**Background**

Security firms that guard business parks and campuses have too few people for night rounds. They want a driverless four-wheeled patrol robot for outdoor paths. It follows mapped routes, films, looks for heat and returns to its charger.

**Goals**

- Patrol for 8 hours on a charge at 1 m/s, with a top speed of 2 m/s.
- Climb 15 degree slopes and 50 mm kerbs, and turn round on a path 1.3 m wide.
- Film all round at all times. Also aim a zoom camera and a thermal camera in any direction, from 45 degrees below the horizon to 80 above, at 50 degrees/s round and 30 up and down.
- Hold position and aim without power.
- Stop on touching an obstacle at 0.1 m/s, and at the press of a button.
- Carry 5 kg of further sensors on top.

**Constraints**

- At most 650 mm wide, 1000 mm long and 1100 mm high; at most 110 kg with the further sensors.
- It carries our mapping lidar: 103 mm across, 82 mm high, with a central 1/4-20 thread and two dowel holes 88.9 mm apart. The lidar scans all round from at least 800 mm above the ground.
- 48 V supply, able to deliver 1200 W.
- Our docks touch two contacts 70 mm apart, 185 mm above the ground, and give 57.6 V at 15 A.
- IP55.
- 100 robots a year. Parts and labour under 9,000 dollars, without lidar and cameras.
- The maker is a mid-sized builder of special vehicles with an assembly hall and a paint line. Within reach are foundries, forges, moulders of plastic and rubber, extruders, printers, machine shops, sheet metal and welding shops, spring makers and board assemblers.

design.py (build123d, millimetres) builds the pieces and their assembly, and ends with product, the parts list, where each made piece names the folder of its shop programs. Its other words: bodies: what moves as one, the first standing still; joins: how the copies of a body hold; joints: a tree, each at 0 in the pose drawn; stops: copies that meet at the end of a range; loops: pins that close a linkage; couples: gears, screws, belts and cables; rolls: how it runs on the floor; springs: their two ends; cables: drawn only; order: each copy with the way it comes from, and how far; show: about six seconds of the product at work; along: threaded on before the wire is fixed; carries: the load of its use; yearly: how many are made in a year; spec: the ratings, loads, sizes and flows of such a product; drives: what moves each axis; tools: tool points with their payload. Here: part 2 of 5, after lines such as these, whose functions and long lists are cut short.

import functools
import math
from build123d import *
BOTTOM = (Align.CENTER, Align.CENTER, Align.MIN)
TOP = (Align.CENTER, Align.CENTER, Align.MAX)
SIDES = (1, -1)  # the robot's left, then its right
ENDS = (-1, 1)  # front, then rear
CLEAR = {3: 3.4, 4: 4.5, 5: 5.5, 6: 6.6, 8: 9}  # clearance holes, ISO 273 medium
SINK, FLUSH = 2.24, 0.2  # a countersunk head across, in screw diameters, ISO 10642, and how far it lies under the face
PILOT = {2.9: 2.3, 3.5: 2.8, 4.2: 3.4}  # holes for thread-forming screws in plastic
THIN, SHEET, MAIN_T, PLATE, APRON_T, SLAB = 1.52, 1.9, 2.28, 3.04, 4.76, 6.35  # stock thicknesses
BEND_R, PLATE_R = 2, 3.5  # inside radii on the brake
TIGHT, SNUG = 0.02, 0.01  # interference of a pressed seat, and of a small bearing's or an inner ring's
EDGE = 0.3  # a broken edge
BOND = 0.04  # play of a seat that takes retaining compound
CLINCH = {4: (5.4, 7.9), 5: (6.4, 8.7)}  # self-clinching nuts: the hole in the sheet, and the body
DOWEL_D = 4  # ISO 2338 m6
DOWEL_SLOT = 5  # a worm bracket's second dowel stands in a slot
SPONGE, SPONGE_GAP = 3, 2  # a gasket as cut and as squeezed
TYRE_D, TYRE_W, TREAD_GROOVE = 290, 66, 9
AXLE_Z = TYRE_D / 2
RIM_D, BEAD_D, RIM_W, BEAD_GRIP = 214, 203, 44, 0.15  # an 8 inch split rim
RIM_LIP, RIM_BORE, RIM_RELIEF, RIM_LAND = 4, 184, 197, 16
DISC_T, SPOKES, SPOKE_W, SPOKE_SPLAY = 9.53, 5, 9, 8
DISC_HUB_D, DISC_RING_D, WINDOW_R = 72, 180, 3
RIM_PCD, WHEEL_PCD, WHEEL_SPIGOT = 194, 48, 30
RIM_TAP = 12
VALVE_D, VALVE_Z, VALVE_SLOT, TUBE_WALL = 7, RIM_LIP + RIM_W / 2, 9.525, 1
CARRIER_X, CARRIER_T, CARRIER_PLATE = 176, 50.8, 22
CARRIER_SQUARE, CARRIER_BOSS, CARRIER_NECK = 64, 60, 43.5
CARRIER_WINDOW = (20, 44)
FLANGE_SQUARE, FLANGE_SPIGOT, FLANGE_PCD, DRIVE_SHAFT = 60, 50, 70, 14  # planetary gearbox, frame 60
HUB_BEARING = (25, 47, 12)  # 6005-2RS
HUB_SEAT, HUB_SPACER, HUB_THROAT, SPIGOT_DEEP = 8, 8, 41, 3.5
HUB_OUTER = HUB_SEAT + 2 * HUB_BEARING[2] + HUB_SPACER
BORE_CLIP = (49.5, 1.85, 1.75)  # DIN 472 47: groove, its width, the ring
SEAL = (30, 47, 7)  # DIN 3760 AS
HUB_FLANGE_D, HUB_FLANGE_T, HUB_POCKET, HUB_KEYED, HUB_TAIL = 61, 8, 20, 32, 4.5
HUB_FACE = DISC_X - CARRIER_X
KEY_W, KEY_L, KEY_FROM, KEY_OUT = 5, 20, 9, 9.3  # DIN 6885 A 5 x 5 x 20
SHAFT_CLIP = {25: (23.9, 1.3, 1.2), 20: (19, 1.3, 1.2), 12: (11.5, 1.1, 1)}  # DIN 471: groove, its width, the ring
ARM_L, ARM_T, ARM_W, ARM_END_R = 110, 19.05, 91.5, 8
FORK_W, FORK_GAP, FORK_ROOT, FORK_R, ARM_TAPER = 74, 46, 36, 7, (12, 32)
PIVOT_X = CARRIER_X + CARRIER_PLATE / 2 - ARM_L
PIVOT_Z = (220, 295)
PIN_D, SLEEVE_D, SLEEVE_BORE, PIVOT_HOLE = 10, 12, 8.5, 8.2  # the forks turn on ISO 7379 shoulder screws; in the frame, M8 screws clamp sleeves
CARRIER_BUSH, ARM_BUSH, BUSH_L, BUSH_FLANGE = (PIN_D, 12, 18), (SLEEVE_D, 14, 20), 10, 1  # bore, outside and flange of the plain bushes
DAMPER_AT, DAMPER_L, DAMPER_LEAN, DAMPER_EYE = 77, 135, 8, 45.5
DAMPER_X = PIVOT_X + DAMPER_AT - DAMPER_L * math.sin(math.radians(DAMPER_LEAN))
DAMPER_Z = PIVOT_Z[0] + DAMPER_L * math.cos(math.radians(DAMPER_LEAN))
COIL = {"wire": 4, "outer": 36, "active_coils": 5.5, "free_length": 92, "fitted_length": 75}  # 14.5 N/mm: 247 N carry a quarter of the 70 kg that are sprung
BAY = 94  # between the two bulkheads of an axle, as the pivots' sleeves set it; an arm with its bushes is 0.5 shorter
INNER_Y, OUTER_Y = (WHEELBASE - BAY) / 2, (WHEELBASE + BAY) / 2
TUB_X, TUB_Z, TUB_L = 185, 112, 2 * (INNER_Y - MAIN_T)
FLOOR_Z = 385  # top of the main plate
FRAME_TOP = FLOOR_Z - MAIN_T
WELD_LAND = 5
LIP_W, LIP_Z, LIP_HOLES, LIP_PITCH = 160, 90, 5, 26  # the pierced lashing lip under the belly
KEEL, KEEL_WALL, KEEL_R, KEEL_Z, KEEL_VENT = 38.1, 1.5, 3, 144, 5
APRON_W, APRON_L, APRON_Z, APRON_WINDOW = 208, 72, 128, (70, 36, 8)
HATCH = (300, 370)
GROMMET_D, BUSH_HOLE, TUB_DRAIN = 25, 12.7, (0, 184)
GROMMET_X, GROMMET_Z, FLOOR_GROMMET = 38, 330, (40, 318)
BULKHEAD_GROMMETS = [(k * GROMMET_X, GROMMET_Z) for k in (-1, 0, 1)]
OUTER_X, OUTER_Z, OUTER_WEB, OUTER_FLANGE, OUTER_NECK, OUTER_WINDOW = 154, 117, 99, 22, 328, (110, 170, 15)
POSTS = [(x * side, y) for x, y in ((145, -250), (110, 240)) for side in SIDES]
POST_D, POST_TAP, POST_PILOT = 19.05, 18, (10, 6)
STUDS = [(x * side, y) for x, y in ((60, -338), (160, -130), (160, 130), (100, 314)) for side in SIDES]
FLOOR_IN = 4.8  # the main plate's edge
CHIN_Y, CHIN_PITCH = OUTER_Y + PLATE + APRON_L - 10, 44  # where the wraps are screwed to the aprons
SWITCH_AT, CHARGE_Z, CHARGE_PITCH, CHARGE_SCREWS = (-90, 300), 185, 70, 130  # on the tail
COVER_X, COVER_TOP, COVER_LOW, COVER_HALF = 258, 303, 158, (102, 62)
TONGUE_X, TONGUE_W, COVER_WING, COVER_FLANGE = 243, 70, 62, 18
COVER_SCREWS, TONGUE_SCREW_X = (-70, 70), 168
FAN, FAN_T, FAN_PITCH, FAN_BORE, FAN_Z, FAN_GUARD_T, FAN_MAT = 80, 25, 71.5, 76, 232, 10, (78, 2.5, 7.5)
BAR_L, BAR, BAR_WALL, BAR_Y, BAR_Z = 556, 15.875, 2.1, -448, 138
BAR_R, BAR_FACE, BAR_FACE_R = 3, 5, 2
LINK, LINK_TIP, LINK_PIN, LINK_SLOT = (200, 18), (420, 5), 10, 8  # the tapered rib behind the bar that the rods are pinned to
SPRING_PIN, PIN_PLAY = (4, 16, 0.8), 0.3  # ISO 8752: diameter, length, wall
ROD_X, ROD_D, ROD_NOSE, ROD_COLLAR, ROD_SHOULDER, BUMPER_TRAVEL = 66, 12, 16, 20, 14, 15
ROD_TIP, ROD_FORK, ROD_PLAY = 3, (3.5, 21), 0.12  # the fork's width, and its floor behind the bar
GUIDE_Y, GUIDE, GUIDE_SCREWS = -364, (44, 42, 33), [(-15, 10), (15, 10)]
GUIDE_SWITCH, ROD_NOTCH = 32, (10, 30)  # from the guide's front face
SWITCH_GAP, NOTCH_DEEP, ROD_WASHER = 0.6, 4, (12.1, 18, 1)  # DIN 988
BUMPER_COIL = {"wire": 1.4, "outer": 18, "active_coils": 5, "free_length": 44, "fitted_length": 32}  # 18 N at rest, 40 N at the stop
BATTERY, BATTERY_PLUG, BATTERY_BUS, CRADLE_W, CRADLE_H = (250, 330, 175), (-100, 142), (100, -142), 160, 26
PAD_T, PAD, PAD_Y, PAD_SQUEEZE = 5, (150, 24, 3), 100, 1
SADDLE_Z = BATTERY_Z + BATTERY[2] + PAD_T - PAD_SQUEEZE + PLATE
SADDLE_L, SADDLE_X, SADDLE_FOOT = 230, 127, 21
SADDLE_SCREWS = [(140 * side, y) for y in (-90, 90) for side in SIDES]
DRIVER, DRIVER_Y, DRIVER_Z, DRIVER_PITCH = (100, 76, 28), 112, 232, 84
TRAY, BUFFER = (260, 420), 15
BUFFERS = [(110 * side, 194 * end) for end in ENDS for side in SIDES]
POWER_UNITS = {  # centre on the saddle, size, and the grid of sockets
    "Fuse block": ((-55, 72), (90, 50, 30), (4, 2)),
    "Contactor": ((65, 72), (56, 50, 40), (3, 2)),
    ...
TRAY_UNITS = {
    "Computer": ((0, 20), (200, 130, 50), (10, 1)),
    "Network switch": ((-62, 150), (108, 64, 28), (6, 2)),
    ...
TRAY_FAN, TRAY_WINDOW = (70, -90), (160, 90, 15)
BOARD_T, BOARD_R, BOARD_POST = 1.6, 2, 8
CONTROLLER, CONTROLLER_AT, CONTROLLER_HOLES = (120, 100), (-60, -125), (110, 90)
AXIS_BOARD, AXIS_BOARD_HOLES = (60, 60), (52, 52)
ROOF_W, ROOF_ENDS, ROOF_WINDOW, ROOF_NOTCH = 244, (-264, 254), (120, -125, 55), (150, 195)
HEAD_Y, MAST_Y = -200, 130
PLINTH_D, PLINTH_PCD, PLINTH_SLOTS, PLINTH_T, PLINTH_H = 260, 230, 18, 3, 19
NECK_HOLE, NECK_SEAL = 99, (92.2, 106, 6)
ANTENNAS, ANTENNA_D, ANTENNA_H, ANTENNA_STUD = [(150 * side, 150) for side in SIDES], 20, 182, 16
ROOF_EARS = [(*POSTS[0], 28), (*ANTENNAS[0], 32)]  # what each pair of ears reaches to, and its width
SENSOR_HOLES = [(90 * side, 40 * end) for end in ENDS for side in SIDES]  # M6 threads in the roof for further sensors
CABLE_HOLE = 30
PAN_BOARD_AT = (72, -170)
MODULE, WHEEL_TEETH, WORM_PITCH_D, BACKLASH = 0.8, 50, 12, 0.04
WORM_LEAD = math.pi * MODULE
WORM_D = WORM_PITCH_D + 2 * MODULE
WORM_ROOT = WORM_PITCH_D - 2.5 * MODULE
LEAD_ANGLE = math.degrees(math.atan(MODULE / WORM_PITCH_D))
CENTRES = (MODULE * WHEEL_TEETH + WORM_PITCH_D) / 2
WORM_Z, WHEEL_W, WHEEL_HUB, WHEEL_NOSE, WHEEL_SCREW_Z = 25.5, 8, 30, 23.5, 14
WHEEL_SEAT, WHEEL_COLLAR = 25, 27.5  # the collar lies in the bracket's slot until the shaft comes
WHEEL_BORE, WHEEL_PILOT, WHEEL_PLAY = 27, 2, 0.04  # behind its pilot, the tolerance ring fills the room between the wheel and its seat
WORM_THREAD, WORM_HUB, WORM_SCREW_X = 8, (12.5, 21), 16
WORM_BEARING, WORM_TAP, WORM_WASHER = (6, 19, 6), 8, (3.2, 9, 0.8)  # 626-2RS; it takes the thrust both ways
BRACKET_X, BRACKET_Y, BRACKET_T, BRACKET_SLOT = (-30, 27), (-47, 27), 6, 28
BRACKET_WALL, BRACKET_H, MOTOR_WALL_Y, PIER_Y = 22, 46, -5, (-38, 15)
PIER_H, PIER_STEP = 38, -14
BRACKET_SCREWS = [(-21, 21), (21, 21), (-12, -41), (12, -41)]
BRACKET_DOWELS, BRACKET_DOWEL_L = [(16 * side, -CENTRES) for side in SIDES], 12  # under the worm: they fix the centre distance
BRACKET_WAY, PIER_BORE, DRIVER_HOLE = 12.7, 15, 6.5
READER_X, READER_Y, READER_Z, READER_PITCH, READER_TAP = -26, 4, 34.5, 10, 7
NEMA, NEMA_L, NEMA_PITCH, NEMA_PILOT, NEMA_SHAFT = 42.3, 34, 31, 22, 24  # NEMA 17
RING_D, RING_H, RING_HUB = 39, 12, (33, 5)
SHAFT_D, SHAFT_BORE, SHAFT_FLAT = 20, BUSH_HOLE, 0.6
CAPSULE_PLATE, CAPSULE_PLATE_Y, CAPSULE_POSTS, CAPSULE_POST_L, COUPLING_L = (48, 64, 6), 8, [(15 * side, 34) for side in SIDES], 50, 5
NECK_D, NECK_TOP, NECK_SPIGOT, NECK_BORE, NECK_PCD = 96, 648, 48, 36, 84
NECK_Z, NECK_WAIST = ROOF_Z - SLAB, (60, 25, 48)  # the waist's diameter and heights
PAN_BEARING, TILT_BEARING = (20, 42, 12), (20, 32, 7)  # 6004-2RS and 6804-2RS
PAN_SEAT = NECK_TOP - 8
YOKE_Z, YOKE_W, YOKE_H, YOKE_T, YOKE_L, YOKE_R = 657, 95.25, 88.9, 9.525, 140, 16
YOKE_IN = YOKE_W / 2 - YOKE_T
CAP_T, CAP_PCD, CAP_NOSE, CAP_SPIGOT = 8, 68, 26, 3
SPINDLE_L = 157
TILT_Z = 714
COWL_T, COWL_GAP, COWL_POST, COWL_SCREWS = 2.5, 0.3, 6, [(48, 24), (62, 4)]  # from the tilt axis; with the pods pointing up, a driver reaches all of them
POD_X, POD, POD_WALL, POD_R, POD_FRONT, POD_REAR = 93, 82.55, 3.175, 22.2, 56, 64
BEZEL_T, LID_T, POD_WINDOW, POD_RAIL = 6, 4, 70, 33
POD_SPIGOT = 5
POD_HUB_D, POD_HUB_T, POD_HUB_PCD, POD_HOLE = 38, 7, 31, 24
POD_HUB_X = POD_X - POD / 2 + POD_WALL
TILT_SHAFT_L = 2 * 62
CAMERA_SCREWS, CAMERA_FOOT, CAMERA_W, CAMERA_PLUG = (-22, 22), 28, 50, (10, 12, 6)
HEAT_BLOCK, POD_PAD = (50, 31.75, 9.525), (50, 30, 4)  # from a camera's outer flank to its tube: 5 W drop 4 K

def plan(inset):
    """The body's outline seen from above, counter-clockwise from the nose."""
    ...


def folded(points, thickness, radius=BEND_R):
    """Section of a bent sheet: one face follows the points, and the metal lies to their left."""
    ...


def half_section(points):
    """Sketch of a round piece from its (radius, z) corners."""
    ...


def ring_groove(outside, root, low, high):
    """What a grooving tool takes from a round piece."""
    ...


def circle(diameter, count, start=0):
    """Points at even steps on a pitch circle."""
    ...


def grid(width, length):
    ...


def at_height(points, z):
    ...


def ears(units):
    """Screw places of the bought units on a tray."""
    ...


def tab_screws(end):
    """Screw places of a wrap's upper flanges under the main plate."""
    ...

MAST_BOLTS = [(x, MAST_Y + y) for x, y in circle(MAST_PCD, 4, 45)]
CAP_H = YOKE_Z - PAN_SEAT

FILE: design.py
CAP_OUTSIDE = [
    (CAP_NOSE / 2, 0), (CAP_NOSE / 2, 0.5), (SEAL[0] / 2 - 0.5, 0.5), (SEAL[0] / 2, 1.5), (SEAL[0] / 2, CAP_H - CAP_T),
    (NECK_D / 2 - 0.5, CAP_H - CAP_T), (NECK_D / 2, CAP_H - CAP_T + 0.5), (NECK_D / 2, CAP_H - 0.5), (NECK_D / 2 - 0.5, CAP_H),
]
CAP_BORE = [(SHAFT_D / 2 + 0.5, 0), (SHAFT_D / 2, 0.5), (SHAFT_D / 2, CAP_H)]


def make_pan_cap():
    with BuildPart() as cap:
        revolve(half_section(CAP_OUTSIDE + CAP_BORE[::-1]))
        with Locations(*at_height(circle(CAP_PCD, 4, 45), CAP_H)):
            Hole(2.5, CAP_T)
    return cap.part


def head_outline(inset=0):
    """Side view of the head about the tilt axis, in the plane YZ."""
    with BuildSketch(Plane.YZ) as outline:
        with Locations((0, YOKE_Z - TILT_Z)):
            Rectangle(YOKE_L - 2 * inset, YOKE_H - inset, align=(Align.CENTER, Align.MIN))
        fillet(outline.vertices().group_by(Axis.Y)[-1], YOKE_R - inset)
    return outline.sketch


def make_yoke():
    """A length of channel: floor and two cheeks. The origin is on the tilt axis."""
    floor = YOKE_Z - TILT_Z + YOKE_T
    with BuildPart() as yoke:
        extrude(head_outline(), amount=YOKE_W / 2, both=True)
        with Locations((0, 0, floor)):
            Box(2 * YOKE_IN, YOKE_L, YOKE_H, align=BOTTOM, mode=Mode.SUBTRACT)
            Hole(SHAFT_D / 2, YOKE_T)
            with Locations(*circle(CAP_PCD, 4, 45)):
                CounterSinkHole(CLEAR[5] / 2, 5 * SINK / 2, YOKE_T, 90)
        with Locations(Plane.YZ.offset(YOKE_W / 2)):  # both bearing seats in line
            CounterBoreHole(BRACKET_SLOT / 2 + 0.5, (TILT_BEARING[1] - TIGHT) / 2, YOKE_W / 2 + YOKE_IN + TILT_BEARING[2], YOKE_W)
            Cone(TILT_BEARING[1] / 2 - 0.1, TILT_BEARING[1] / 2 + 0.4, 0.5, align=TOP, mode=Mode.SUBTRACT)
            with Locations(*[(end * y, z) for end in ENDS for y, z in COWL_SCREWS]):
                Hole(CLEAR[3] / 2, YOKE_W)
        with Locations(Plane.YZ.offset(-YOKE_IN)):
            with Locations(*BRACKET_SCREWS):
                Hole(CLEAR[4] / 2, YOKE_T)
            with Locations(BRACKET_DOWELS[0]):
                Hole(DOWEL_D / 2, YOKE_T)
        with BuildSketch(Plane.YZ.offset(-YOKE_IN)), Locations(BRACKET_DOWELS[1]):
            SlotOverall(DOWEL_SLOT, DOWEL_D)
        extrude(amount=-YOKE_T, mode=Mode.SUBTRACT)
    return yoke.part


COWL_BOARD = Plane((0, COWL_T + COWL_POST - YOKE_L / 2, -14), x_dir=(-1, 0, 0), z_dir=(0, 1, 0))


def make_cowl():
    """Half of the head's cover, between the cheeks; the front one carries the tilt board."""
    half = YOKE_IN - COWL_GAP
    with BuildPart() as cowl:
        extrude(head_outline(), amount=half, both=True)
        extrude(head_outline(COWL_T), amount=half, both=True, mode=Mode.SUBTRACT)
        split(bisect_by=Plane.XZ.offset(COWL_GAP))
        split(bisect_by=Plane.XY.offset(YOKE_Z - TILT_Z + YOKE_T))
        for side in SIDES:  # screw bosses
            with BuildSketch(Plane.YZ.offset(side * half)):
                with Locations(*[(-y, z) for y, z in COWL_SCREWS]):
                    Circle(6)
                    Circle(PILOT[2.9] / 2, mode=Mode.SUBTRACT)
            extrude(amount=-side * 7)
        with Locations(COWL_BOARD):  # board posts
            with Locations(*grid(*AXIS_BOARD_HOLES)):
                Cylinder(3.2, COWL_POST + 0.5, align=TOP)
                Hole(PILOT[2.9] / 2, COWL_POST + 1.2)
    return cowl.part


def pod_section(inset, y):
    with BuildSketch(Plane.XZ.offset(-y)) as section:
        RectangleRounded(POD - 2 * inset, POD - 2 * inset, POD_R - inset)
    return section.sketch


def make_pod_tube():
    """It looks toward -y; its hub side is -x."""
    with BuildPart() as tube:
        extrude(pod_section(0, POD_REAR - SPONGE_GAP), amount=POD_FRONT + POD_REAR - 2 * SPONGE_GAP)
        extrude(pod_section(POD_WALL, POD_REAR), amount=POD_FRONT + POD_REAR, mode=Mode.SUBTRACT)
        with Locations(Plane.YZ.offset(-POD / 2)):
            Hole(POD_HOLE / 2, POD_WALL)
            with Locations(*circle(POD_HUB_PCD, 3, 180)):
                Hole(CLEAR[3] / 2, POD_WALL)
    return tube.part


def make_pod_bezel():
    """Front of a pod, with the two rails that carry the camera and take the lid's screws. The lid stops on their ends."""
    front = Plane.XZ.offset(POD_FRONT + BEZEL_T)
    with BuildPart() as bezel:
        extrude(pod_section(0, -POD_FRONT), amount=BEZEL_T)
        chamfer(bezel.edges().group_by(Axis.Y)[0], 2)
        extrude(pod_section(POD_WALL + 0.4, -POD_FRONT), amount=-POD_SPIGOT)
        with BuildSketch(Plane.XZ.offset(POD_FRONT)):
            for z, width in ((-POD_RAIL, 24), (POD_RAIL, 10)):
                with Locations((0, z)):
                    Rectangle(width, 2 * (POD_RAIL - CAMERA_FOOT) - 1)
        extrude(amount=-(POD_FRONT + POD_REAR - POD_SPIGOT))
        with Locations(front):
            CounterBoreHole(CAMERA_FOOT - 1, POD_WINDOW / 2 + 0.3, 3, BEZEL_T + POD_SPIGOT)
        with Locations(*[Plane((0, POD_REAR, z), z_dir=(0, 1, 0)) for z in (-POD_RAIL, POD_RAIL)]):
            Hole(PILOT[3.5] / 2, 17)
        with Locations(*[Plane((0, y, -POD / 2), z_dir=(0, 0, -1)) for y in CAMERA_SCREWS]):
            CounterBoreHole(CLEAR[3] / 2, 3.2, POD / 2 - CAMERA_FOOT - 5, POD / 2 - CAMERA_FOOT)
    return bezel.part


def make_pod_lid():
    with BuildPart() as lid:
        extrude(pod_section(0, POD_REAR), amount=-LID_T)
        chamfer(lid.edges().group_by(Axis.Y)[-1], 2)
        extrude(pod_section(POD_WALL + 0.4, POD_REAR), amount=POD_SPIGOT)
        with BuildSketch(Plane.XZ.offset(-POD_REAR - 1)):
            RectangleRounded(POD - 12, 2 * CAMERA_FOOT - 2, 14)
        extrude(amount=POD_SPIGOT + 1, mode=Mode.SUBTRACT)
        with Locations(*[Plane((0, POD_REAR + LID_T, z), z_dir=(0, 1, 0)) for z in (-POD_RAIL, POD_RAIL)]):
            Hole(2, LID_T + POD_SPIGOT)
    return lid.part


def tube_gasket(size, radius, wall):
    """Closed-cell sponge on the end of a square tube."""
    with BuildPart() as gasket:
        with BuildSketch():
            RectangleRounded(size, size, radius)
            RectangleRounded(size - 2 * wall, size - 2 * wall, radius - wall, mode=Mode.SUBTRACT)
        extrude(amount=SPONGE)
    return gasket.part


def make_pod_gasket():
    """At each end of a pod's tube"""
    return tube_gasket(POD, POD_R, POD_WALL)


def make_heat_block():
    """Bonded to a pod's camera; its pad slides into the tube with it"""
    with BuildPart() as bar:
        Box(*HEAT_BLOCK, align=BOTTOM)
    return bar.part


# Wheels and bumper

RIM_H = RIM_LIP + RIM_W
RIM_OUTSIDE = [(RIM_D / 2 - 1, 0), (RIM_D / 2, 1), (RIM_D / 2, RIM_LIP), (BEAD_D / 2, RIM_LIP), (BEAD_D / 2, RIM_H - 0.5), (BEAD_D / 2 - 0.5, RIM_H)]
RIM_INSIDE = [(RIM_RELIEF / 2 + 1, 0), (RIM_RELIEF / 2, 1), (RIM_RELIEF / 2, RIM_H - RIM_LAND - 6), (RIM_BORE / 2, RIM_H - RIM_LAND), (RIM_BORE / 2, RIM_H)]


def make_rim():
    """Barrel of the split rim; the spoked disc is its outer flange. Tyre and tube slide on together, the valve along its slot."""
    with BuildPart() as rim:
        revolve(half_section(RIM_OUTSIDE + RIM_INSIDE[::-1]))
        with Locations(*at_height(circle(RIM_PCD, SPOKES), RIM_H)):
            Hole(2, RIM_TAP)
        with Locations((-RIM_PCD / 2, 0, VALVE_Z - VALVE_SLOT / 2)):
            Box(RIM_D - RIM_BORE, VALVE_SLOT, RIM_W, align=BOTTOM, mode=Mode.SUBTRACT)
    return rim.part


def make_spoked_disc():
    # Five pairs of spokes, flat and of one thickness
    with BuildPart() as disc:
        with BuildSketch() as windows:
            Circle(DISC_RING_D / 2)
            Circle(DISC_HUB_D / 2, mode=Mode.SUBTRACT)
            with PolarLocations(DISC_HUB_D / 4, SPOKES):
                for splay in (-SPOKE_SPLAY, SPOKE_SPLAY):
                    Rectangle(DISC_RING_D / 2, SPOKE_W, rotation=1.5 * splay, align=(Align.MIN, Align.CENTER), mode=Mode.SUBTRACT)
            fillet(windows.vertices(), WINDOW_R)
        cutouts = extrude(amount=DISC_T, mode=Mode.PRIVATE)
        Cylinder(RIM_D / 2, DISC_T, align=BOTTOM)
        add(cutouts, mode=Mode.SUBTRACT)
        with Locations((0, 0, DISC_T)):
            Hole(WHEEL_SPIGOT / 2)
            with Locations(*circle(WHEEL_PCD, SPOKES, 36)):
                Hole(CLEAR[6] / 2)
            with Locations(*circle(RIM_PCD, SPOKES)):
                Hole(CLEAR[4] / 2)
    return disc.part


def tyre_lining(crown, side, bead):
    """The arcs of the tyre's inside, from bead to bead."""
    with BuildLine() as lining:
        for way in SIDES:
            ThreePointArc((RIM_D / 2 + 2, way * (bead - 6)), (crown - 22, way * (side - 6)), (crown - 12, way * (side - 13)))
        ThreePointArc((crown - 12, side - 13), (crown - 7, 0), (crown - 12, 13 - side))
    return lining.line


def make_tyre():
    crown, side, bead, seat = TYRE_D / 2, TYRE_W / 2, RIM_W / 2, BEAD_D / 2 - BEAD_GRIP
    lining = tyre_lining(crown, side, bead)
    with BuildPart() as tyre:
        with BuildSketch(Plane.XZ):
            with BuildLine():
                add(lining)
                for way in SIDES:
                    Polyline((RIM_D / 2 + 0.3, way * bead), (seat, way * bead), (seat, way * (bead - 7)), (RIM_D / 2 + 2, way * (bead - 6)))
                    ThreePointArc((RIM_D / 2 + 0.3, way * bead), (crown - 22, way * side), (crown - 6, way * (side - 10)))
                ThreePointArc((crown - 6, side - 10), (crown, 0), (crown - 6, 10 - side))
            make_face()
            with Locations((crown, TREAD_GROOVE), (crown, -TREAD_GROOVE)):
                Rectangle(7, 3.5, mode=Mode.SUBTRACT)
        revolve()
    return tyre.part


def make_inner_tube():
    """As it lies blown up in the tyre"""
    bead = RIM_W / 2
    lining = tyre_lining(TYRE_D / 2, TYRE_W / 2, bead)
    with BuildPart() as tube:
        with BuildSketch(Plane.XZ):
            with BuildLine():
                add(lining)
                Polyline((RIM_D / 2 + 2, bead - 6), (BEAD_D / 2, bead - 7), (BEAD_D / 2, 7 - bead), (RIM_D / 2 + 2, 6 - bead))
            make_face()
            offset(amount=-TUBE_WALL, mode=Mode.SUBTRACT)
        revolve()
        with Locations(Plane.YZ.offset(-BEAD_D / 2)):
            Hole((VALVE_D + BOND) / 2, 2 * TUBE_WALL)
    return tube.part


def make_bumper_bar():
    with BuildPart() as bar:
        with BuildSketch(Plane.YZ):
            RectangleRounded(BAR, BAR, BAR_R)
            RectangleRounded(BAR - 2 * BAR_WALL, BAR - 2 * BAR_WALL, BAR_R - BAR_WALL, mode=Mode.SUBTRACT)
        extrude(amount=BAR_L / 2, both=True)
    return bar.part


def make_bumper_face():
    with BuildPart() as rubber:
        with BuildSketch(Plane.YZ):
            RectangleRounded(BAR_FACE, BAR, BAR_FACE_R)
        extrude(amount=BAR_L / 2, both=True)
    return rubber.part




def pivot_holes():
    """Where the arms' and dampers' pins pass through a bulkhead, as (x, z)."""
    return [(side * x, z) for side in SIDES for x, z in [*((PIVOT_X, z) for z in PIVOT_Z), (DAMPER_X, DAMPER_Z)]]


def make_inner_bulkhead():
    """End wall of the tub. Its pierced lip hangs under the belly."""
    x, low, top = TUB_X + WELD_LAND, TUB_Z - WELD_LAND, FRAME_TOP
    half = [(LIP_W / 2 - 8, LIP_Z), (LIP_W / 2 + 8, low), (x, low), (x, top)]
    with BuildPart() as bulkhead:
        with BuildSketch(Plane.XZ) as outline:
            Polygon(*half, *[(-u, v) for u, v in reversed(half)], align=None)
            fillet(outline.vertices(), 4)
            with Locations(*pivot_holes()):
                Circle(PIVOT_HOLE / 2, mode=Mode.SUBTRACT)
            with Locations(*BULKHEAD_GROMMETS):
                Circle(GROMMET_D / 2, mode=Mode.SUBTRACT)
            with Locations((0, LIP_Z + 9.5)):
                with GridLocations(LIP_PITCH, 0, LIP_HOLES, 1):
                    SlotOverall(16, 9, mode=Mode.SUBTRACT)
        extrude(amount=MAIN_T)
    return bulkhead.part


def make_outer_bulkhead():
    """A channel with a wide head for the dampers; its flanges stand on the apron."""
    web, relief = OUTER_WEB - PLATE - PLATE_R - 2, 5
    half = [(web, OUTER_Z), (web, OUTER_NECK), (OUTER_X, OUTER_NECK), (OUTER_X, FRAME_TOP)]
    channel = folded([(-OUTER_WEB, OUTER_FLANGE), (-OUTER_WEB, 0), (OUTER_WEB, 0), (OUTER_WEB, OUTER_FLANGE)], PLATE, PLATE_R)
    with BuildPart() as bulkhead:
        with BuildSketch(Plane.XZ) as outline:
            Polygon(*half, *[(-u, v) for u, v in reversed(half)], align=None)
            fillet(outline.vertices(), 2)
        extrude(amount=-PLATE)
        extrude(Plane.XY.offset(APRON_Z) * channel, amount=OUTER_NECK - relief - APRON_Z, dir=(0, 0, 1))
        with BuildSketch(Plane.XZ):
            with Locations((0, 265)):
                RectangleRounded(*OUTER_WINDOW)
            with Locations(*pivot_holes()):
                Circle(PIVOT_HOLE / 2)
        extrude(amount=-PLATE, mode=Mode.SUBTRACT)
    return bulkhead.part


TUB_SIDE_NUTS = [
    *((y, FAN_Z + z) for y, z in grid(FAN_PITCH, FAN_PITCH)),
    *((y, COVER_TOP + COVER_FLANGE - 8) for y in COVER_SCREWS),
]
TUB_FLOOR_NUTS = [(side * TONGUE_SCREW_X, 0) for side in SIDES]
DRIVER_SCREWS = [(end * DRIVER_Y + way * DRIVER_PITCH / 2, DRIVER_Z) for end in ENDS for way in ENDS]


def make_tub():
    with BuildPart() as tub:
        extrude(Plane.XZ * folded([(-TUB_X, FRAME_TOP), (-TUB_X, TUB_Z), (TUB_X, TUB_Z), (TUB_X, FRAME_TOP)], SHEET), amount=TUB_L / 2, both=True)
        with Locations(Plane.YZ):
            with Locations((0, FAN_Z)):
                Hole(FAN_BORE / 2)
            with Locations(*TUB_SIDE_NUTS):
                Hole(CLINCH[4][0] / 2)
            with Locations(*DRIVER_SCREWS):
                Hole(CLEAR[4] / 2)
        for d, places in ((CLINCH[4][0], TUB_FLOOR_NUTS), (CLEAR[4], SADDLE_SCREWS), (BUSH_HOLE, [TUB_DRAIN])):
            with Locations(*at_height(places, TUB_Z)):
                Hole(d / 2, 2 * SHEET)
    return tub.part


def make_cradle():
    """Keeps the battery from sliding fore and aft."""
    y = BATTERY[1] / 2 + 0.5 + SHEET
    with BuildPart() as cradle:
        extrude(Plane.YZ * folded([(-y, CRADLE_H), (-y, 0), (y, 0), (y, CRADLE_H)], SHEET), amount=CRADLE_W / 2, both=True)
        with BuildSketch():
            RectangleRounded(CRADLE_W - 40, 2 * PAD_Y - 50, 15)
        extrude(amount=SHEET, mode=Mode.SUBTRACT)
    return cradle.part


def make_keel():
    with BuildPart() as keel:
        with BuildSketch(Plane.XZ):
            RectangleRounded(KEEL, KEEL, KEEL_R)
            RectangleRounded(KEEL - 2 * KEEL_WALL, KEEL - 2 * KEEL_WALL, KEEL_R - KEEL_WALL, mode=Mode.SUBTRACT)
        extrude(amount=BAY / 2, both=True)
        with Locations((0, 0, -KEEL / 2)):
            Hole(KEEL_VENT / 2, KEEL_WALL + 1)  # vent for welding, and drain
    return keel.part


APRON_TAPS = [
    *((side * CHIN_PITCH / 2, CHIN_Y - OUTER_Y - PLATE) for side in SIDES),
    *((side * ROD_X + x, -GUIDE_Y - y - OUTER_Y - PLATE) for side in SIDES for x, y in GUIDE_SCREWS),
]


def make_apron():
    half = [(APRON_W / 2, 0), (APRON_W / 2, APRON_L - 12), (APRON_W / 2 - 12, APRON_L)]
    with BuildPart() as apron:
        with BuildSketch() as outline:
            Polygon(*half, *[(-x, y) for x, y in reversed(half)], align=None)
            fillet(outline.vertices(), 2)
            with Locations(*APRON_TAPS):
                Circle(2.5, mode=Mode.SUBTRACT)
            with Locations((0, 10)):
                RectangleRounded(*APRON_WINDOW, align=(Align.CENTER, Align.MIN), mode=Mode.SUBTRACT)
        extrude(amount=APRON_T)
    return apron.part


TAB_SCREWS = tab_screws(-1) + tab_screws(1)
MAIN_PLATE_NUTS = {5: TAB_SCREWS + STUDS, 4: BUFFERS}


def make_main_plate():
    with BuildPart() as plate:
        with BuildSketch() as outline:
            Polygon(*plan(FLOOR_IN), align=None)
            fillet(outline.vertices(), 6)
            RectangleRounded(*HATCH, 12, mode=Mode.SUBTRACT)
            for d, places in MAIN_PLATE_NUTS.items():
                with Locations(*places):
                    Circle(CLINCH[d][0] / 2, mode=Mode.SUBTRACT)
            with Locations(*POSTS):
                Circle(CLEAR[6] / 2, mode=Mode.SUBTRACT)
            with Locations(*[(end * FLOOR_GROMMET[0], end * FLOOR_GROMMET[1]) for end in ENDS]):
                Circle(GROMMET_D / 2, mode=Mode.SUBTRACT)
        extrude(amount=MAIN_T)
    return plate.part


POST_L = NECK_Z - FLOOR_Z
POST_TOP = POST_L + POST_PILOT[1]
POST_HEAD = [(POST_D / 2, POST_L - 0.5), (POST_D / 2 - 0.5, POST_L), (POST_PILOT[0] / 2, POST_L), (POST_PILOT[0] / 2, POST_TOP - 1), (POST_PILOT[0] / 2 - 1, POST_TOP)]


def make_post():
    """Its pilot finds the roof as the top is lowered."""
    with BuildPart() as post:
        revolve(half_section([(0, 0), (POST_D / 2 - 0.5, 0), (POST_D / 2, 0.5), *POST_HEAD, (0, POST_TOP)]))
        with Locations((0, 0, 0), (0, 0, POST_TOP)):
            Hole(3, POST_TAP)
    return post.part


PAN_BRACKET = Plane((0, HEAD_Y, NECK_Z), x_dir=(0, 1, 0), z_dir=(0, 0, -1))
PAN_BRACKET_SCREWS, PAN_DOWELS, CAPSULE_TAPS = ([tuple(PAN_BRACKET.from_local_coords(at))[:2] for at in places] for places in (BRACKET_SCREWS, BRACKET_DOWELS, CAPSULE_POSTS))
NECK_SCREWS = [(x, HEAD_Y + y) for x, y in circle(NECK_PCD, 3, 180)]
ROOF_TAPS = {
    6: MAST_BOLTS + SENSOR_HOLES,
    4: CAPSULE_TAPS,
    3: [(PAN_BOARD_AT[0] + x, PAN_BOARD_AT[1] + y) for x, y in grid(*AXIS_BOARD_HOLES)],
}


def make_roof():
    """Carries the head, the mast, the antennas and the deck; with four screws out, all of it lifts off."""
    front, rear = ROOF_ENDS
    with BuildPart() as roof:
        with BuildSketch() as outline:
            with Locations((0, (front + rear) / 2)):
                Rectangle(ROOF_W, rear - front)
            for x, y, width in ROOF_EARS:
                with Locations((0, y)):
                    Rectangle(2 * x + width, width)
            with Locations((0, ROOF_NOTCH[1])):
                Rectangle(ROOF_NOTCH[0], rear, align=(Align.CENTER, Align.MIN), mode=Mode.SUBTRACT)
            with Locations((0, ROOF_WINDOW[1])):
                Rectangle(ROOF_WINDOW[0], ROOF_WINDOW[2] - ROOF_WINDOW[1], align=(Align.CENTER, Align.MIN), mode=Mode.SUBTRACT)
            fillet(outline.vertices(), 10)
        extrude(amount=SLAB)
        with Locations((0, 0, SLAB)):
            with Locations((0, HEAD_Y)):
                Hole(NECK_SPIGOT / 2)
                with Locations(*circle(PLINTH_PCD, 4, 45)[:2]):
                    Hole(6)
            with Locations((0, MAST_Y)):
                Hole(CABLE_HOLE / 2)
            for d, places in ROOF_TAPS.items():
                with Locations(*places):
                    Hole(d / 2)
            with Locations(*POSTS):
                Hole(POST_PILOT[0] / 2 + 0.3)
            with Locations(*NECK_SCREWS):
                Hole(CLEAR[5] / 2)
            with Locations(PAN_DOWELS[0]):
                Hole(DOWEL_D / 2)
            with Locations(*ANTENNAS):
                Hole(16.5 / 2)
            with Locations(*PAN_BRACKET_SCREWS):
                CounterSinkHole(CLEAR[4] / 2, 4 * SINK / 2 + FLUSH, SLAB, 90)
        with BuildSketch(), Locations(PAN_DOWELS[1]):
            SlotOverall(DOWEL_SLOT, DOWEL_D, rotation=90)
        extrude(amount=SLAB, mode=Mode.SUBTRACT)
    return roof.part


def make_saddle():
    """Holds the battery down, and carries the power units."""
    foot, x = TUB_Z + SHEET, SADDLE_X
    half = [(x, SADDLE_Z - PLATE), (x, foot), (x + SADDLE_FOOT, foot)]
    with BuildPart() as saddle:
        extrude(Plane.XZ * folded([*[(-u, v) for u, v in reversed(half)], *half], PLATE, PLATE_R), amount=SADDLE_L / 2, both=True)
        with BuildSketch(Plane.YZ):
            with Locations((0, (foot + SADDLE_Z) / 2)):
                RectangleRounded(SADDLE_L - 56, 146, 15)
        extrude(amount=x + 2 * PLATE, both=True, mode=Mode.SUBTRACT)
        with Locations(*at_height(SADDLE_SCREWS, foot), *at_height(ears(POWER_UNITS), SADDLE_Z)):
            Hole(CLINCH[4][0] / 2, 2 * PLATE)
    return saddle.part


TRAY_TAPS = [(CONTROLLER_AT[0] + x, CONTROLLER_AT[1] + y) for x, y in grid(*CONTROLLER_HOLES)]
TRAY_FAN_SCREWS = [(TRAY_FAN[0] + x, TRAY_FAN[1] + y) for x, y in grid(FAN_PITCH, FAN_PITCH)]
TRAY_NUTS = ears(TRAY_UNITS) + TRAY_FAN_SCREWS


def make_tray():
    """Its fan lifts fresh air from the tub to the computer; the warm air sinks past its edges to the tub's outlet fan."""
    with BuildPart() as tray:
        with BuildSketch():
            RectangleRounded(*TRAY, 10)
            for d, places in ((CLEAR[4], BUFFERS), (CLINCH[4][0], TRAY_NUTS), (3, TRAY_TAPS), (FAN_BORE, [TRAY_FAN])):
                with Locations(*places):
                    Circle(d / 2, mode=Mode.SUBTRACT)
            with Locations(TRAY_UNITS["Computer"][0]):
                RectangleRounded(*TRAY_WINDOW, mode=Mode.SUBTRACT)
        extrude(amount=PLATE)
    return tray.part


def make_battery_pad():
    with BuildPart() as pad:
        with BuildSketch():
            RectangleRounded(*PAD)
        extrude(amount=PAD_T)
    return pad.part


def bare_board(size, holes):
    with BuildPart() as board:
        with BuildSketch():
            RectangleRounded(*size, BOARD_R)
            with Locations(*grid(*holes)):
                Circle(1.6, mode=Mode.SUBTRACT)
        extrude(amount=BOARD_T)
    return board.part


def make_controller_board():
    return bare_board(CONTROLLER, CONTROLLER_HOLES)


def make_axis_board():
    return bare_board(AXIS_BOARD, AXIS_BOARD_HOLES)



ARM_HALF = [(-ARM_T / 2, ARM_W / 2), (ARM_TAPER[0], ARM_W / 2), (ARM_TAPER[1], FORK_W / 2), (ARM_L + ARM_T / 2, FORK_W / 2)]


def arm_outline():
    with BuildSketch() as outline:
        Polygon(*ARM_HALF[::-1], *[(x, -y) for x, y in ARM_HALF], align=None)
        with Locations((FORK_ROOT, 0)):
            RectangleRounded(ARM_L, FORK_GAP, FORK_R, align=(Align.MIN, Align.CENTER), mode=Mode.SUBTRACT)
        fillet([v for v in outline.vertices() if abs(v.X - ARM_TAPER[1]) < 0.1], FORK_R)
    return outline.sketch


def make_arm():
    """x runs outward from the inner pivot, z along the pins. The fork's far leg takes the screws' threads."""
    with BuildPart() as arm:
        extrude(Plane.XZ * arm_outline(), amount=ARM_T / 2, both=True)
        ends = arm.edges().filter_by(Axis.Z).group_by(Axis.X)
        fillet(ends[0] + ends[-1], ARM_END_R)
        with Locations((0, 0, ARM_W / 2)):
            CounterSinkHole(ARM_BUSH[1] / 2, ARM_BUSH[1] / 2 + 0.4, ARM_W, 90)
        with Locations(*[(x, 0, FORK_W / 2) for x in (DAMPER_AT, ARM_L)]):
            CounterBoreHole(4, PIN_D / 2, FORK_W / 2, FORK_W)
    return arm.part


CARRIER_PIVOTS = [z - AXLE_Z for z in PIVOT_Z]
CARRIER_TOP = CARRIER_PIVOTS[1] + CARRIER_PLATE / 2


def carrier_outline():
    with BuildSketch() as outline:
        with Locations((0, -CARRIER_SQUARE / 2)):
            RectangleRounded(CARRIER_SQUARE, CARRIER_SQUARE + 8, 3, align=(Align.CENTER, Align.MIN))
        Rectangle(CARRIER_NECK, CARRIER_TOP, align=(Align.CENTER, Align.MIN))
        fillet([v for v in outline.vertices() if abs(abs(v.X) - CARRIER_NECK / 2) < 0.1 and v.Y < CARRIER_TOP - 1], 7)
        with Locations((0, sum(CARRIER_PIVOTS) / 2)):
            SlotOverall(*CARRIER_WINDOW[::-1], rotation=90, mode=Mode.SUBTRACT)
    return outline.sketch

def make_carrier():
    """The upright: z runs outward along the axle from the gearbox's flange, y up."""
    with BuildPart() as carrier:
        extrude(carrier_outline(), amount=CARRIER_PLATE)
        Cylinder(CARRIER_BOSS / 2, CARRIER_T, align=BOTTOM)
        with Locations((0, 0, CARRIER_T)):
            CounterBoreHole(HUB_THROAT / 2, (HUB_BEARING[1] - TIGHT) / 2, CARRIER_T - HUB_SEAT, CARRIER_T)
            Cone(HUB_BEARING[1] / 2 - 0.1, HUB_BEARING[1] / 2 + 0.4, 0.5, align=TOP, mode=Mode.SUBTRACT)
        with Locations((0, 0, HUB_OUTER)):
            Cylinder(BORE_CLIP[0] / 2, BORE_CLIP[1], align=BOTTOM, mode=Mode.SUBTRACT)
        Hole(FLANGE_SPIGOT / 2, SPIGOT_DEEP)
        with Locations(*at_height(circle(FLANGE_PCD, 4, 45), CARRIER_PLATE)):
            Hole(CLEAR[5] / 2, CARRIER_PLATE)
        with Locations(*[Plane((0, y, CARRIER_PLATE / 2), z_dir=(1, 0, 0)) for y in CARRIER_PIVOTS]):
            Hole(CARRIER_BUSH[1] / 2, CARRIER_NECK)
    return carrier.part


HUB_END = HUB_FACE + DISC_T - 1
HUB_SHAFT_OUTSIDE = [
    (HUB_BEARING[0] / 2 - 0.5, HUB_TAIL), ((HUB_BEARING[0] + SNUG) / 2, HUB_TAIL + 0.5), ((HUB_BEARING[0] + SNUG) / 2, HUB_OUTER),
    (SEAL[0] / 2 - 1, HUB_OUTER), (SEAL[0] / 2, HUB_OUTER + 2), (SEAL[0] / 2, HUB_FACE - HUB_FLANGE_T - 2), (SEAL[0] / 2 + 2, HUB_FACE - HUB_FLANGE_T),
    (HUB_FLANGE_D / 2 - 0.5, HUB_FACE - HUB_FLANGE_T), (HUB_FLANGE_D / 2, HUB_FACE - HUB_FLANGE_T + 0.5), (HUB_FLANGE_D / 2, HUB_FACE),
    (WHEEL_SPIGOT / 2 - 0.03, HUB_FACE), (WHEEL_SPIGOT / 2 - 0.03, HUB_END - 1), (WHEEL_SPIGOT / 2 - 1, HUB_END),
]
HUB_SHAFT_INSIDE = [
    (DRIVE_SHAFT / 2 + 0.5, HUB_TAIL), (DRIVE_SHAFT / 2, HUB_TAIL + 0.5), (DRIVE_SHAFT / 2, HUB_TAIL + HUB_KEYED),
    (HUB_POCKET / 2, HUB_TAIL + HUB_KEYED), (HUB_POCKET / 2, HUB_END),
]


def make_hub_shaft():
    groove, width, _ = SHAFT_CLIP[HUB_BEARING[0]]
    with BuildPart() as shaft:
        revolve(half_section(HUB_SHAFT_OUTSIDE + HUB_SHAFT_INSIDE[::-1]))
        add(ring_groove(HUB_BEARING[0], groove, HUB_SEAT - width, HUB_SEAT), mode=Mode.SUBTRACT)
        with Locations((0, 0, HUB_TAIL)):
            Box(KEY_OUT, KEY_W, HUB_KEYED, align=(Align.MIN, Align.CENTER, Align.MIN), mode=Mode.SUBTRACT)
        with Locations(*at_height(circle(WHEEL_PCD, SPOKES, 36), HUB_FACE)):
            Hole(3, HUB_FLANGE_T)
    return shaft.part


def sleeve(bore, outside, length, edge=EDGE):
    with BuildPart() as ring:
        Cylinder(outside / 2, length, align=BOTTOM)
        if edge:
            chamfer(ring.edges().filter_by(GeomType.CIRCLE), edge)
        Hole(bore / 2)
    return ring.part


BEARING_SPACER = (HUB_THROAT, HUB_BEARING[1] - 0.2, HUB_SPACER)
INNER_SPACER_BORE, INNER_SPACER_COLLAR, INNER_SPACER_STEP = HUB_BEARING[0] + 0.3, HUB_THROAT - 0.4, 1
INNER_SPACER_END = [(SEAL[0] / 2, 0), (SEAL[0] / 2, INNER_SPACER_STEP), (INNER_SPACER_COLLAR / 2 - 0.5, INNER_SPACER_STEP), (INNER_SPACER_COLLAR / 2, INNER_SPACER_STEP + 0.5)]
INNER_SPACER_OUTSIDE = INNER_SPACER_END + [(r, HUB_SPACER - z) for r, z in reversed(INNER_SPACER_END)]
EYE_SPACER = (SLEEVE_D + 0.1, 15.875, (BAY - DAMPER_EYE) / 2 - 0.25)
SLEEVE_OUTSIDE = [(SLEEVE_D / 2 - 0.5, -BAY / 2), (SLEEVE_D / 2 - 0.02, 0.8 - BAY / 2), (SLEEVE_D / 2 - 0.02, BAY / 2 - 0.8), (SLEEVE_D / 2 - 0.5, BAY / 2)]


def make_bearing_spacer():
    return sleeve(*BEARING_SPACER)


def make_inner_spacer():
    """Backs the outboard inner ring while the hub shaft is pressed in, with the anvil under the inboard one. Its collar centres it in the bearing spacer"""
    with BuildPart() as spacer:
        revolve(half_section([(INNER_SPACER_BORE / 2, 0), *INNER_SPACER_OUTSIDE, (INNER_SPACER_BORE / 2, HUB_SPACER)]))
    return spacer.part


def make_pivot_sleeve():
    """Goes into its arm or damper on the bench, and carries the damper's spacers. The screw clamps the bulkheads on it, not on the bushes."""
    with BuildPart() as tube:
        revolve(half_section([(SLEEVE_BORE / 2, -BAY / 2), *SLEEVE_OUTSIDE, (SLEEVE_BORE / 2, BAY / 2)]))
    return tube.part


def make_eye_spacer():
    return sleeve(*EYE_SPACER)


def coil(spring):
    return sleeve(spring["outer"] - 2 * spring["wire"], spring["outer"], spring["fitted_length"], 0)


def make_neck_seal():
    """Closed-cell sponge, stuck to the deck and stretched over the neck."""
    return sleeve(*NECK_SEAL, 0)


def make_damper_spring():
    return coil(COIL)



ROD_L = GUIDE_Y + GUIDE[1] + 4 - BAR_Y
ROD_END = GUIDE_Y - ROD_WASHER[2] - BAR_Y  # z runs rearward from the bar; here the washer takes the spring and the rod's shoulder
ROD_SEAT, ROD_STOP = ROD_END - BUMPER_COIL["fitted_length"], ROD_END - BUMPER_TRAVEL
ROD_FLAT = [GUIDE_Y - BAR_Y + at for at in ROD_NOTCH]
ROD_OUTSIDE = [
    (ROD_NOSE / 2 - 0.5, ROD_TIP), (ROD_NOSE / 2, ROD_TIP + 0.5), (ROD_NOSE / 2, ROD_SEAT - 4), (ROD_COLLAR / 2, ROD_SEAT - 4), (ROD_COLLAR / 2, ROD_SEAT),
    (ROD_SHOULDER / 2, ROD_SEAT), (ROD_SHOULDER / 2, ROD_STOP), ((ROD_D - ROD_PLAY) / 2, ROD_STOP), ((ROD_D - ROD_PLAY) / 2, ROD_L - 0.5), (ROD_D / 2 - 0.5, ROD_L),
]
ROD_CLIP = ROD_L - 4


def make_bumper_link():
    """Welded behind the bar, which with it bears 1000 N at either end; the tyres push with 780 N at most, or 800 N with the safety scanner.

    It turns on one rod's pin and slides on the other's, so a push at the bar's end moves one rod alone, and nothing jams."""
    eye = SPRING_PIN[0] + PIN_PLAY
    half = [(LINK_TIP[0] / 2, 0), (LINK_TIP[0] / 2, LINK_TIP[1]), (LINK[0] / 2, LINK[1])]
    with BuildPart() as link:
        with BuildSketch() as outline:
            Polygon(*half, *[(-x, y) for x, y in reversed(half)], align=None)
            fillet([v for v in outline.vertices() if v.Y > 1], 3)
            with Locations((ROD_X, LINK_PIN)):
                Circle(eye / 2, mode=Mode.SUBTRACT)
            with Locations((-ROD_X, LINK_PIN)):
                SlotOverall(LINK_SLOT, eye, mode=Mode.SUBTRACT)
        extrude(amount=PLATE)
    return link.part


def make_bumper_rod():
    """After 6 of its 15 mm, the whole face of the switch is over the notch: the gap has grown from 0.7 to 4.7 mm, three times the switch's range."""
    groove, width, _ = SHAFT_CLIP[ROD_D]
    with BuildPart() as rod:
        revolve(half_section([(0, ROD_TIP), *ROD_OUTSIDE, (0, ROD_L)]))
        with Locations((0, NOTCH_DEEP - ROD_D / 2, ROD_FLAT[0])):
            Box(ROD_D, ROD_D, ROD_FLAT[1] - ROD_FLAT[0], align=(Align.CENTER, Align.MAX, Align.MIN), mode=Mode.SUBTRACT)
        add(ring_groove(ROD_D, groove, ROD_CLIP, ROD_CLIP + width), mode=Mode.SUBTRACT)
        Box(ROD_COLLAR, *ROD_FORK, align=BOTTOM, mode=Mode.SUBTRACT)
        with Locations(Plane.XZ.shift_origin((0, 0, LINK_PIN))):
            Hole(SPRING_PIN[0] / 2)
    return rod.part


def make_bumper_guide():
    with BuildPart() as guide:
        Box(*GUIDE, align=(Align.CENTER, Align.MIN, Align.MIN))
        with Locations(Plane((0, 0, BAR_Z - APRON_Z), z_dir=(0, -1, 0))):
            CounterSinkHole(ROD_D / 2, ROD_D / 2 + 0.3, GUIDE[1], 90)
        with Locations(*at_height(GUIDE_SCREWS, GUIDE[2])):
            Hole(CLEAR[5] / 2)
        with Locations((0, GUIDE_SWITCH, GUIDE[2])):
            Hole(4, GUIDE[2] - BAR_Z + APRON_Z)
    return guide.part


def make_bumper_spring():
    return coil(BUMPER_COIL)


CHARGE_BLOCK, CHARGE_BOSS = (150, 44, 14), 5
CONTACT_D, CONTACT_T, CONTACT_STUD = 30, 4, 33
CONTACT_WASHER, CONTACT_NUT, TERMINAL_T, TERMINAL_L, TERMINAL_D = (6.4, 18, 1.6), 5.2, 1, 20, 5.5
CONTACT_OUTSIDE = [(2.4, -CONTACT_STUD), (3, 0.6 - CONTACT_STUD), (3, 0), (CONTACT_D / 2, 0), (CONTACT_D / 2, CONTACT_T - 1.5), (CONTACT_D / 2 - 1.5, CONTACT_T)]


def make_charge_block():
    with BuildPart() as block:
        with BuildSketch():
            RectangleRounded(*CHARGE_BLOCK[:2], 8)
        extrude(amount=CHARGE_BLOCK[2])
        chamfer(block.edges().group_by(Axis.Z)[-1], 2)
        with GridLocations(CHARGE_PITCH, 0, 2, 1):
            Cylinder(10.7, CHARGE_BOSS, align=TOP)
            with Locations((0, 0, CHARGE_BLOCK[2])):
                CounterBoreHole(CLEAR[6] / 2, CONTACT_D / 2 + 0.3, 1)
        with GridLocations(CHARGE_SCREWS, 0, 2, 1):
            Hole(PILOT[4.2] / 2, 12)
    return block.part


def make_charge_contact():
    with BuildPart() as contact:
        revolve(half_section([(0, -CONTACT_STUD), *CONTACT_OUTSIDE, (0, CONTACT_T)]))
    return contact.part



WORM_AXIS = Plane((0, -CENTRES, WORM_Z), x_dir=(0, -1, 0), z_dir=(1, 0, 0))
MOTOR_SCREWS = grid(NEMA_PITCH, NEMA_PITCH)


def make_worm_bracket():
    (x0, x1), (y0, y1) = BRACKET_X, BRACKET_Y
    corner = (Align.MIN, Align.MIN, Align.MIN)
    with BuildPart() as bracket:
        with Locations((x0, y0)):
            Box(x1 - x0, y1 - y0, BRACKET_T, align=corner)
        with Locations((BRACKET_WALL, y0)):
            Box(x1 - BRACKET_WALL, MOTOR_WALL_Y - y0, BRACKET_H, align=corner)
        with Locations((x0, PIER_Y[0])):
            Box(-BRACKET_WALL - x0, PIER_Y[1] - PIER_Y[0], READER_Z, align=corner)
            Box(-BRACKET_WALL - x0, PIER_STEP - PIER_Y[0], PIER_H, align=corner)
        with BuildSketch():
            SlotCenterPoint((0, y1), (0, 0), BRACKET_SLOT)
            SlotCenterPoint((0, y0), (0, -NECK_PCD / 2), BRACKET_WAY)  # way to a screw of the neck
        extrude(amount=BRACKET_T, mode=Mode.SUBTRACT)
        with Locations(*BRACKET_SCREWS):
            Hole(2, BRACKET_T)
        with Locations(*BRACKET_DOWELS):
            Hole((DOWEL_D - TIGHT) / 2, BRACKET_T)
        with Locations((READER_X, READER_Y, READER_Z)):
            with GridLocations(0, READER_PITCH, 1, 2):
                Hole(1.5, READER_TAP)
        with Locations(WORM_AXIS.offset(x1)):
            Hole(NEMA_PILOT / 2, x1 - BRACKET_WALL)
            with Locations(*MOTOR_SCREWS):
                Hole(CLEAR[3] / 2, x1 - BRACKET_WALL)
        with Locations(WORM_AXIS.offset(-BRACKET_WALL)):
            CounterBoreHole(PIER_BORE / 2, (WORM_BEARING[1] + BOND) / 2, WORM_BEARING[2], -BRACKET_WALL - x0)
            with Locations((-NEMA_PITCH / 2, NEMA_PITCH / 2)):
                Hole(DRIVER_HOLE / 2, -BRACKET_WALL - x0)  # for the driver of a motor screw
    return bracket.part


WORM_SEAT, WORM_LEAD_IN = -BRACKET_WALL - WORM_BEARING[2], 1.8
WORM_END, WORM_JOURNAL = WORM_SEAT + 0.3, WORM_BEARING[0] - SNUG  # the journal ends inside the ring, so the screw clamps it
WORM_OUTSIDE = [
    (WORM_JOURNAL / 2 - 0.3, WORM_END), (WORM_JOURNAL / 2, WORM_END + 0.3), (WORM_JOURNAL / 2, -BRACKET_WALL), (4.5, -BRACKET_WALL), (4.5, 1 - BRACKET_WALL),
    (WORM_ROOT / 2, 2 - BRACKET_WALL), (WORM_ROOT / 2, -WORM_THREAD), (WORM_D / 2, WORM_LEAD_IN - WORM_THREAD),
    (WORM_D / 2, WORM_THREAD - WORM_LEAD_IN), (WORM_ROOT / 2, WORM_THREAD),
    (WORM_ROOT / 2, WORM_HUB[0]), (WORM_D / 2, WORM_HUB[0]), (WORM_D / 2, WORM_HUB[1] - 0.3), (WORM_D / 2 - 0.3, WORM_HUB[1]),
]
WORM_BORE = WORM_HUB[1] - BRACKET_X[1] + NEMA_SHAFT + 1
FLANK = math.tan(math.radians(20))


def make_worm():
    """One start, right hand; its lead angle of 3.8 degrees locks it."""
    gap = lambda r: WORM_LEAD / 4 + (r - WORM_PITCH_D / 2) * FLANK
    root, tip = WORM_ROOT / 2 + 0.01, WORM_D / 2 + 0.2
    turn = Helix(WORM_LEAD, WORM_LEAD, WORM_PITCH_D / 2)
    groove = sweep(half_section([(root, -gap(root)), (tip, -gap(tip)), (tip, gap(tip)), (root, gap(root))]), turn, is_frenet=True)
    with BuildPart() as thread:
        Cylinder(WORM_D / 2, 2 * WORM_THREAD, rotation=(0, 0, 90))
        chamfer(thread.edges().filter_by(GeomType.CIRCLE), WORM_LEAD_IN)
        for k in range(-4, 4):
            add(Pos(0, 0, k * WORM_LEAD) * groove, mode=Mode.SUBTRACT)
    with BuildPart() as worm:
        revolve(half_section([(0, WORM_END), *(p for p in WORM_OUTSIDE if abs(p[1]) > WORM_THREAD), (0, WORM_HUB[1])]))
        add(thread.part)
        with Locations((0, 0, WORM_HUB[1])):
            Hole(2.5, WORM_BORE)
        with Locations((0, 0, WORM_END)):
            Hole(1.5, WORM_TAP)
        with Locations(Plane((0, -WORM_D / 2, WORM_SCREW_X), z_dir=(0, -1, 0))):
            Hole(1.5, WORM_D / 2 - 1)
    return worm.part


WHEEL_D = MODULE * (WHEEL_TEETH + 2)
WHEEL_LOW, WHEEL_HIGH = WORM_Z - WHEEL_W / 2, WORM_Z + WHEEL_W / 2
WHEEL_TOP, WHEEL_JOURNAL = WHEEL_HIGH + RING_H, WHEEL_SEAT - WHEEL_PLAY
PILOT_R, PILOT_TOP = (WHEEL_BORE - WHEEL_PLAY) / 2, WHEEL_LOW + WHEEL_PILOT
WHEEL_HUB_OUTSIDE = [
    (WHEEL_NOSE / 2 - 0.3, 0), (WHEEL_NOSE / 2, 0.3), (WHEEL_NOSE / 2, 1), (WHEEL_COLLAR / 2, 1), (WHEEL_COLLAR / 2, BRACKET_T + 1),
    (WHEEL_HUB / 2, BRACKET_T + 1), (WHEEL_HUB / 2, WHEEL_LOW), (PILOT_R, WHEEL_LOW), (PILOT_R, PILOT_TOP),
    (WHEEL_JOURNAL / 2, PILOT_TOP), (WHEEL_JOURNAL / 2, WHEEL_TOP - 0.5), (WHEEL_JOURNAL / 2 - 0.5, WHEEL_TOP),
]
WHEEL_HUB_BORE = [(SHAFT_D / 2 + 0.4, 0), (SHAFT_D / 2, 0.4), (SHAFT_D / 2, WHEEL_TOP - 0.4), (SHAFT_D / 2 + 0.4, WHEEL_TOP)]


def make_wheel_hub():
    """Carries the worm wheel on a tolerance ring, and the encoder's ring, which so keeps the position when the wheel slips."""
    with BuildPart() as hub:
        revolve(half_section(WHEEL_HUB_OUTSIDE + WHEEL_HUB_BORE[::-1]))
        with Locations(Plane((0, WHEEL_HUB / 2, WHEEL_SCREW_Z), z_dir=(0, 1, 0))):
            Hole(2, 7)
    return hub.part


def make_worm_wheel():
    """It slips on its hub at 6 N m, when someone wrenches the head: 300 N on a tooth, or 115 MPa at its root. The mesh is packed with EP grease."""
    pitch = MODULE * WHEEL_TEETH / 2
    base, root = pitch * math.cos(math.atan(FLANK)), pitch - 1.25 * MODULE
    involute = lambda r: math.sqrt((r / base) ** 2 - 1) - math.acos(base / r)
    half = lambda r: (WORM_LEAD / 2 - BACKLASH) / (2 * pitch) + involute(pitch) - involute(r)
    twist = WHEEL_W * math.tan(math.radians(LEAD_ANGLE)) / pitch
    point = lambda r, a: (r * math.cos(a - twist / 2), r * math.sin(a - twist / 2), WHEEL_LOW)
    with BuildLine() as teeth:
        for k in range(WHEEL_TEETH):
            a, step = 2 * math.pi * k / WHEEL_TEETH, 2 * math.pi / WHEEL_TEETH
            rising, falling = ([point(r, a + way * half(r)) for r in (root, pitch, WHEEL_D / 2)] for way in (-1, 1))
            ThreePointArc(*rising)
            Line(rising[-1], falling[-1])
            ThreePointArc(*falling[::-1])
            Line(falling[0], point(root, a + step - half(root)))
    with BuildPart() as wheel:
        add(Solid.extrude_linear_with_rotation(Face(teeth.wire()), (0, 0, WHEEL_LOW), (0, 0, WHEEL_W), math.degrees(twist)))
        with Locations((0, 0, WHEEL_HIGH)):
            Hole(WHEEL_BORE / 2, WHEEL_W)
        with Locations((0, 0, WHEEL_LOW)):
            Cone(WHEEL_BORE / 2 + 0.5, WHEEL_BORE / 2, 0.5, align=BOTTOM, mode=Mode.SUBTRACT)
    return wheel.part


SLIP = SHAFT_D / 2 - 0.01
SPINDLE_TOP = YOKE_Z + CAP_SPIGOT - NECK_Z  # z runs down from the pan bracket's foot
SPINDLE_OUTSIDE = [
    (SLIP - 0.5, -SPINDLE_TOP), (SLIP - 0.03, 0.5 - SPINDLE_TOP), (SLIP - 0.03, CAP_SPIGOT - SPINDLE_TOP), (SHAFT_D / 2 + 0.02, CAP_SPIGOT + 0.2 - SPINDLE_TOP),
    (SHAFT_D / 2 + 0.02, NECK_Z - PAN_SEAT - 1), (SLIP, NECK_Z - PAN_SEAT - 0.5), (SLIP, SPINDLE_L - SPINDLE_TOP - 1), (SLIP - 0.5, SPINDLE_L - SPINDLE_TOP),
]
TILT_SHAFT_OUTSIDE = [(SLIP - 0.5, -TILT_SHAFT_L / 2), (SLIP, 1 - TILT_SHAFT_L / 2), (SLIP, TILT_SHAFT_L / 2 - 1), (SLIP - 0.5, TILT_SHAFT_L / 2)]
FLAT_W = 6.35
POD_SCREW_X = POD_HUB_X + POD_HUB_T / 2
TILT_CLIP_X = YOKE_IN + TILT_BEARING[2]
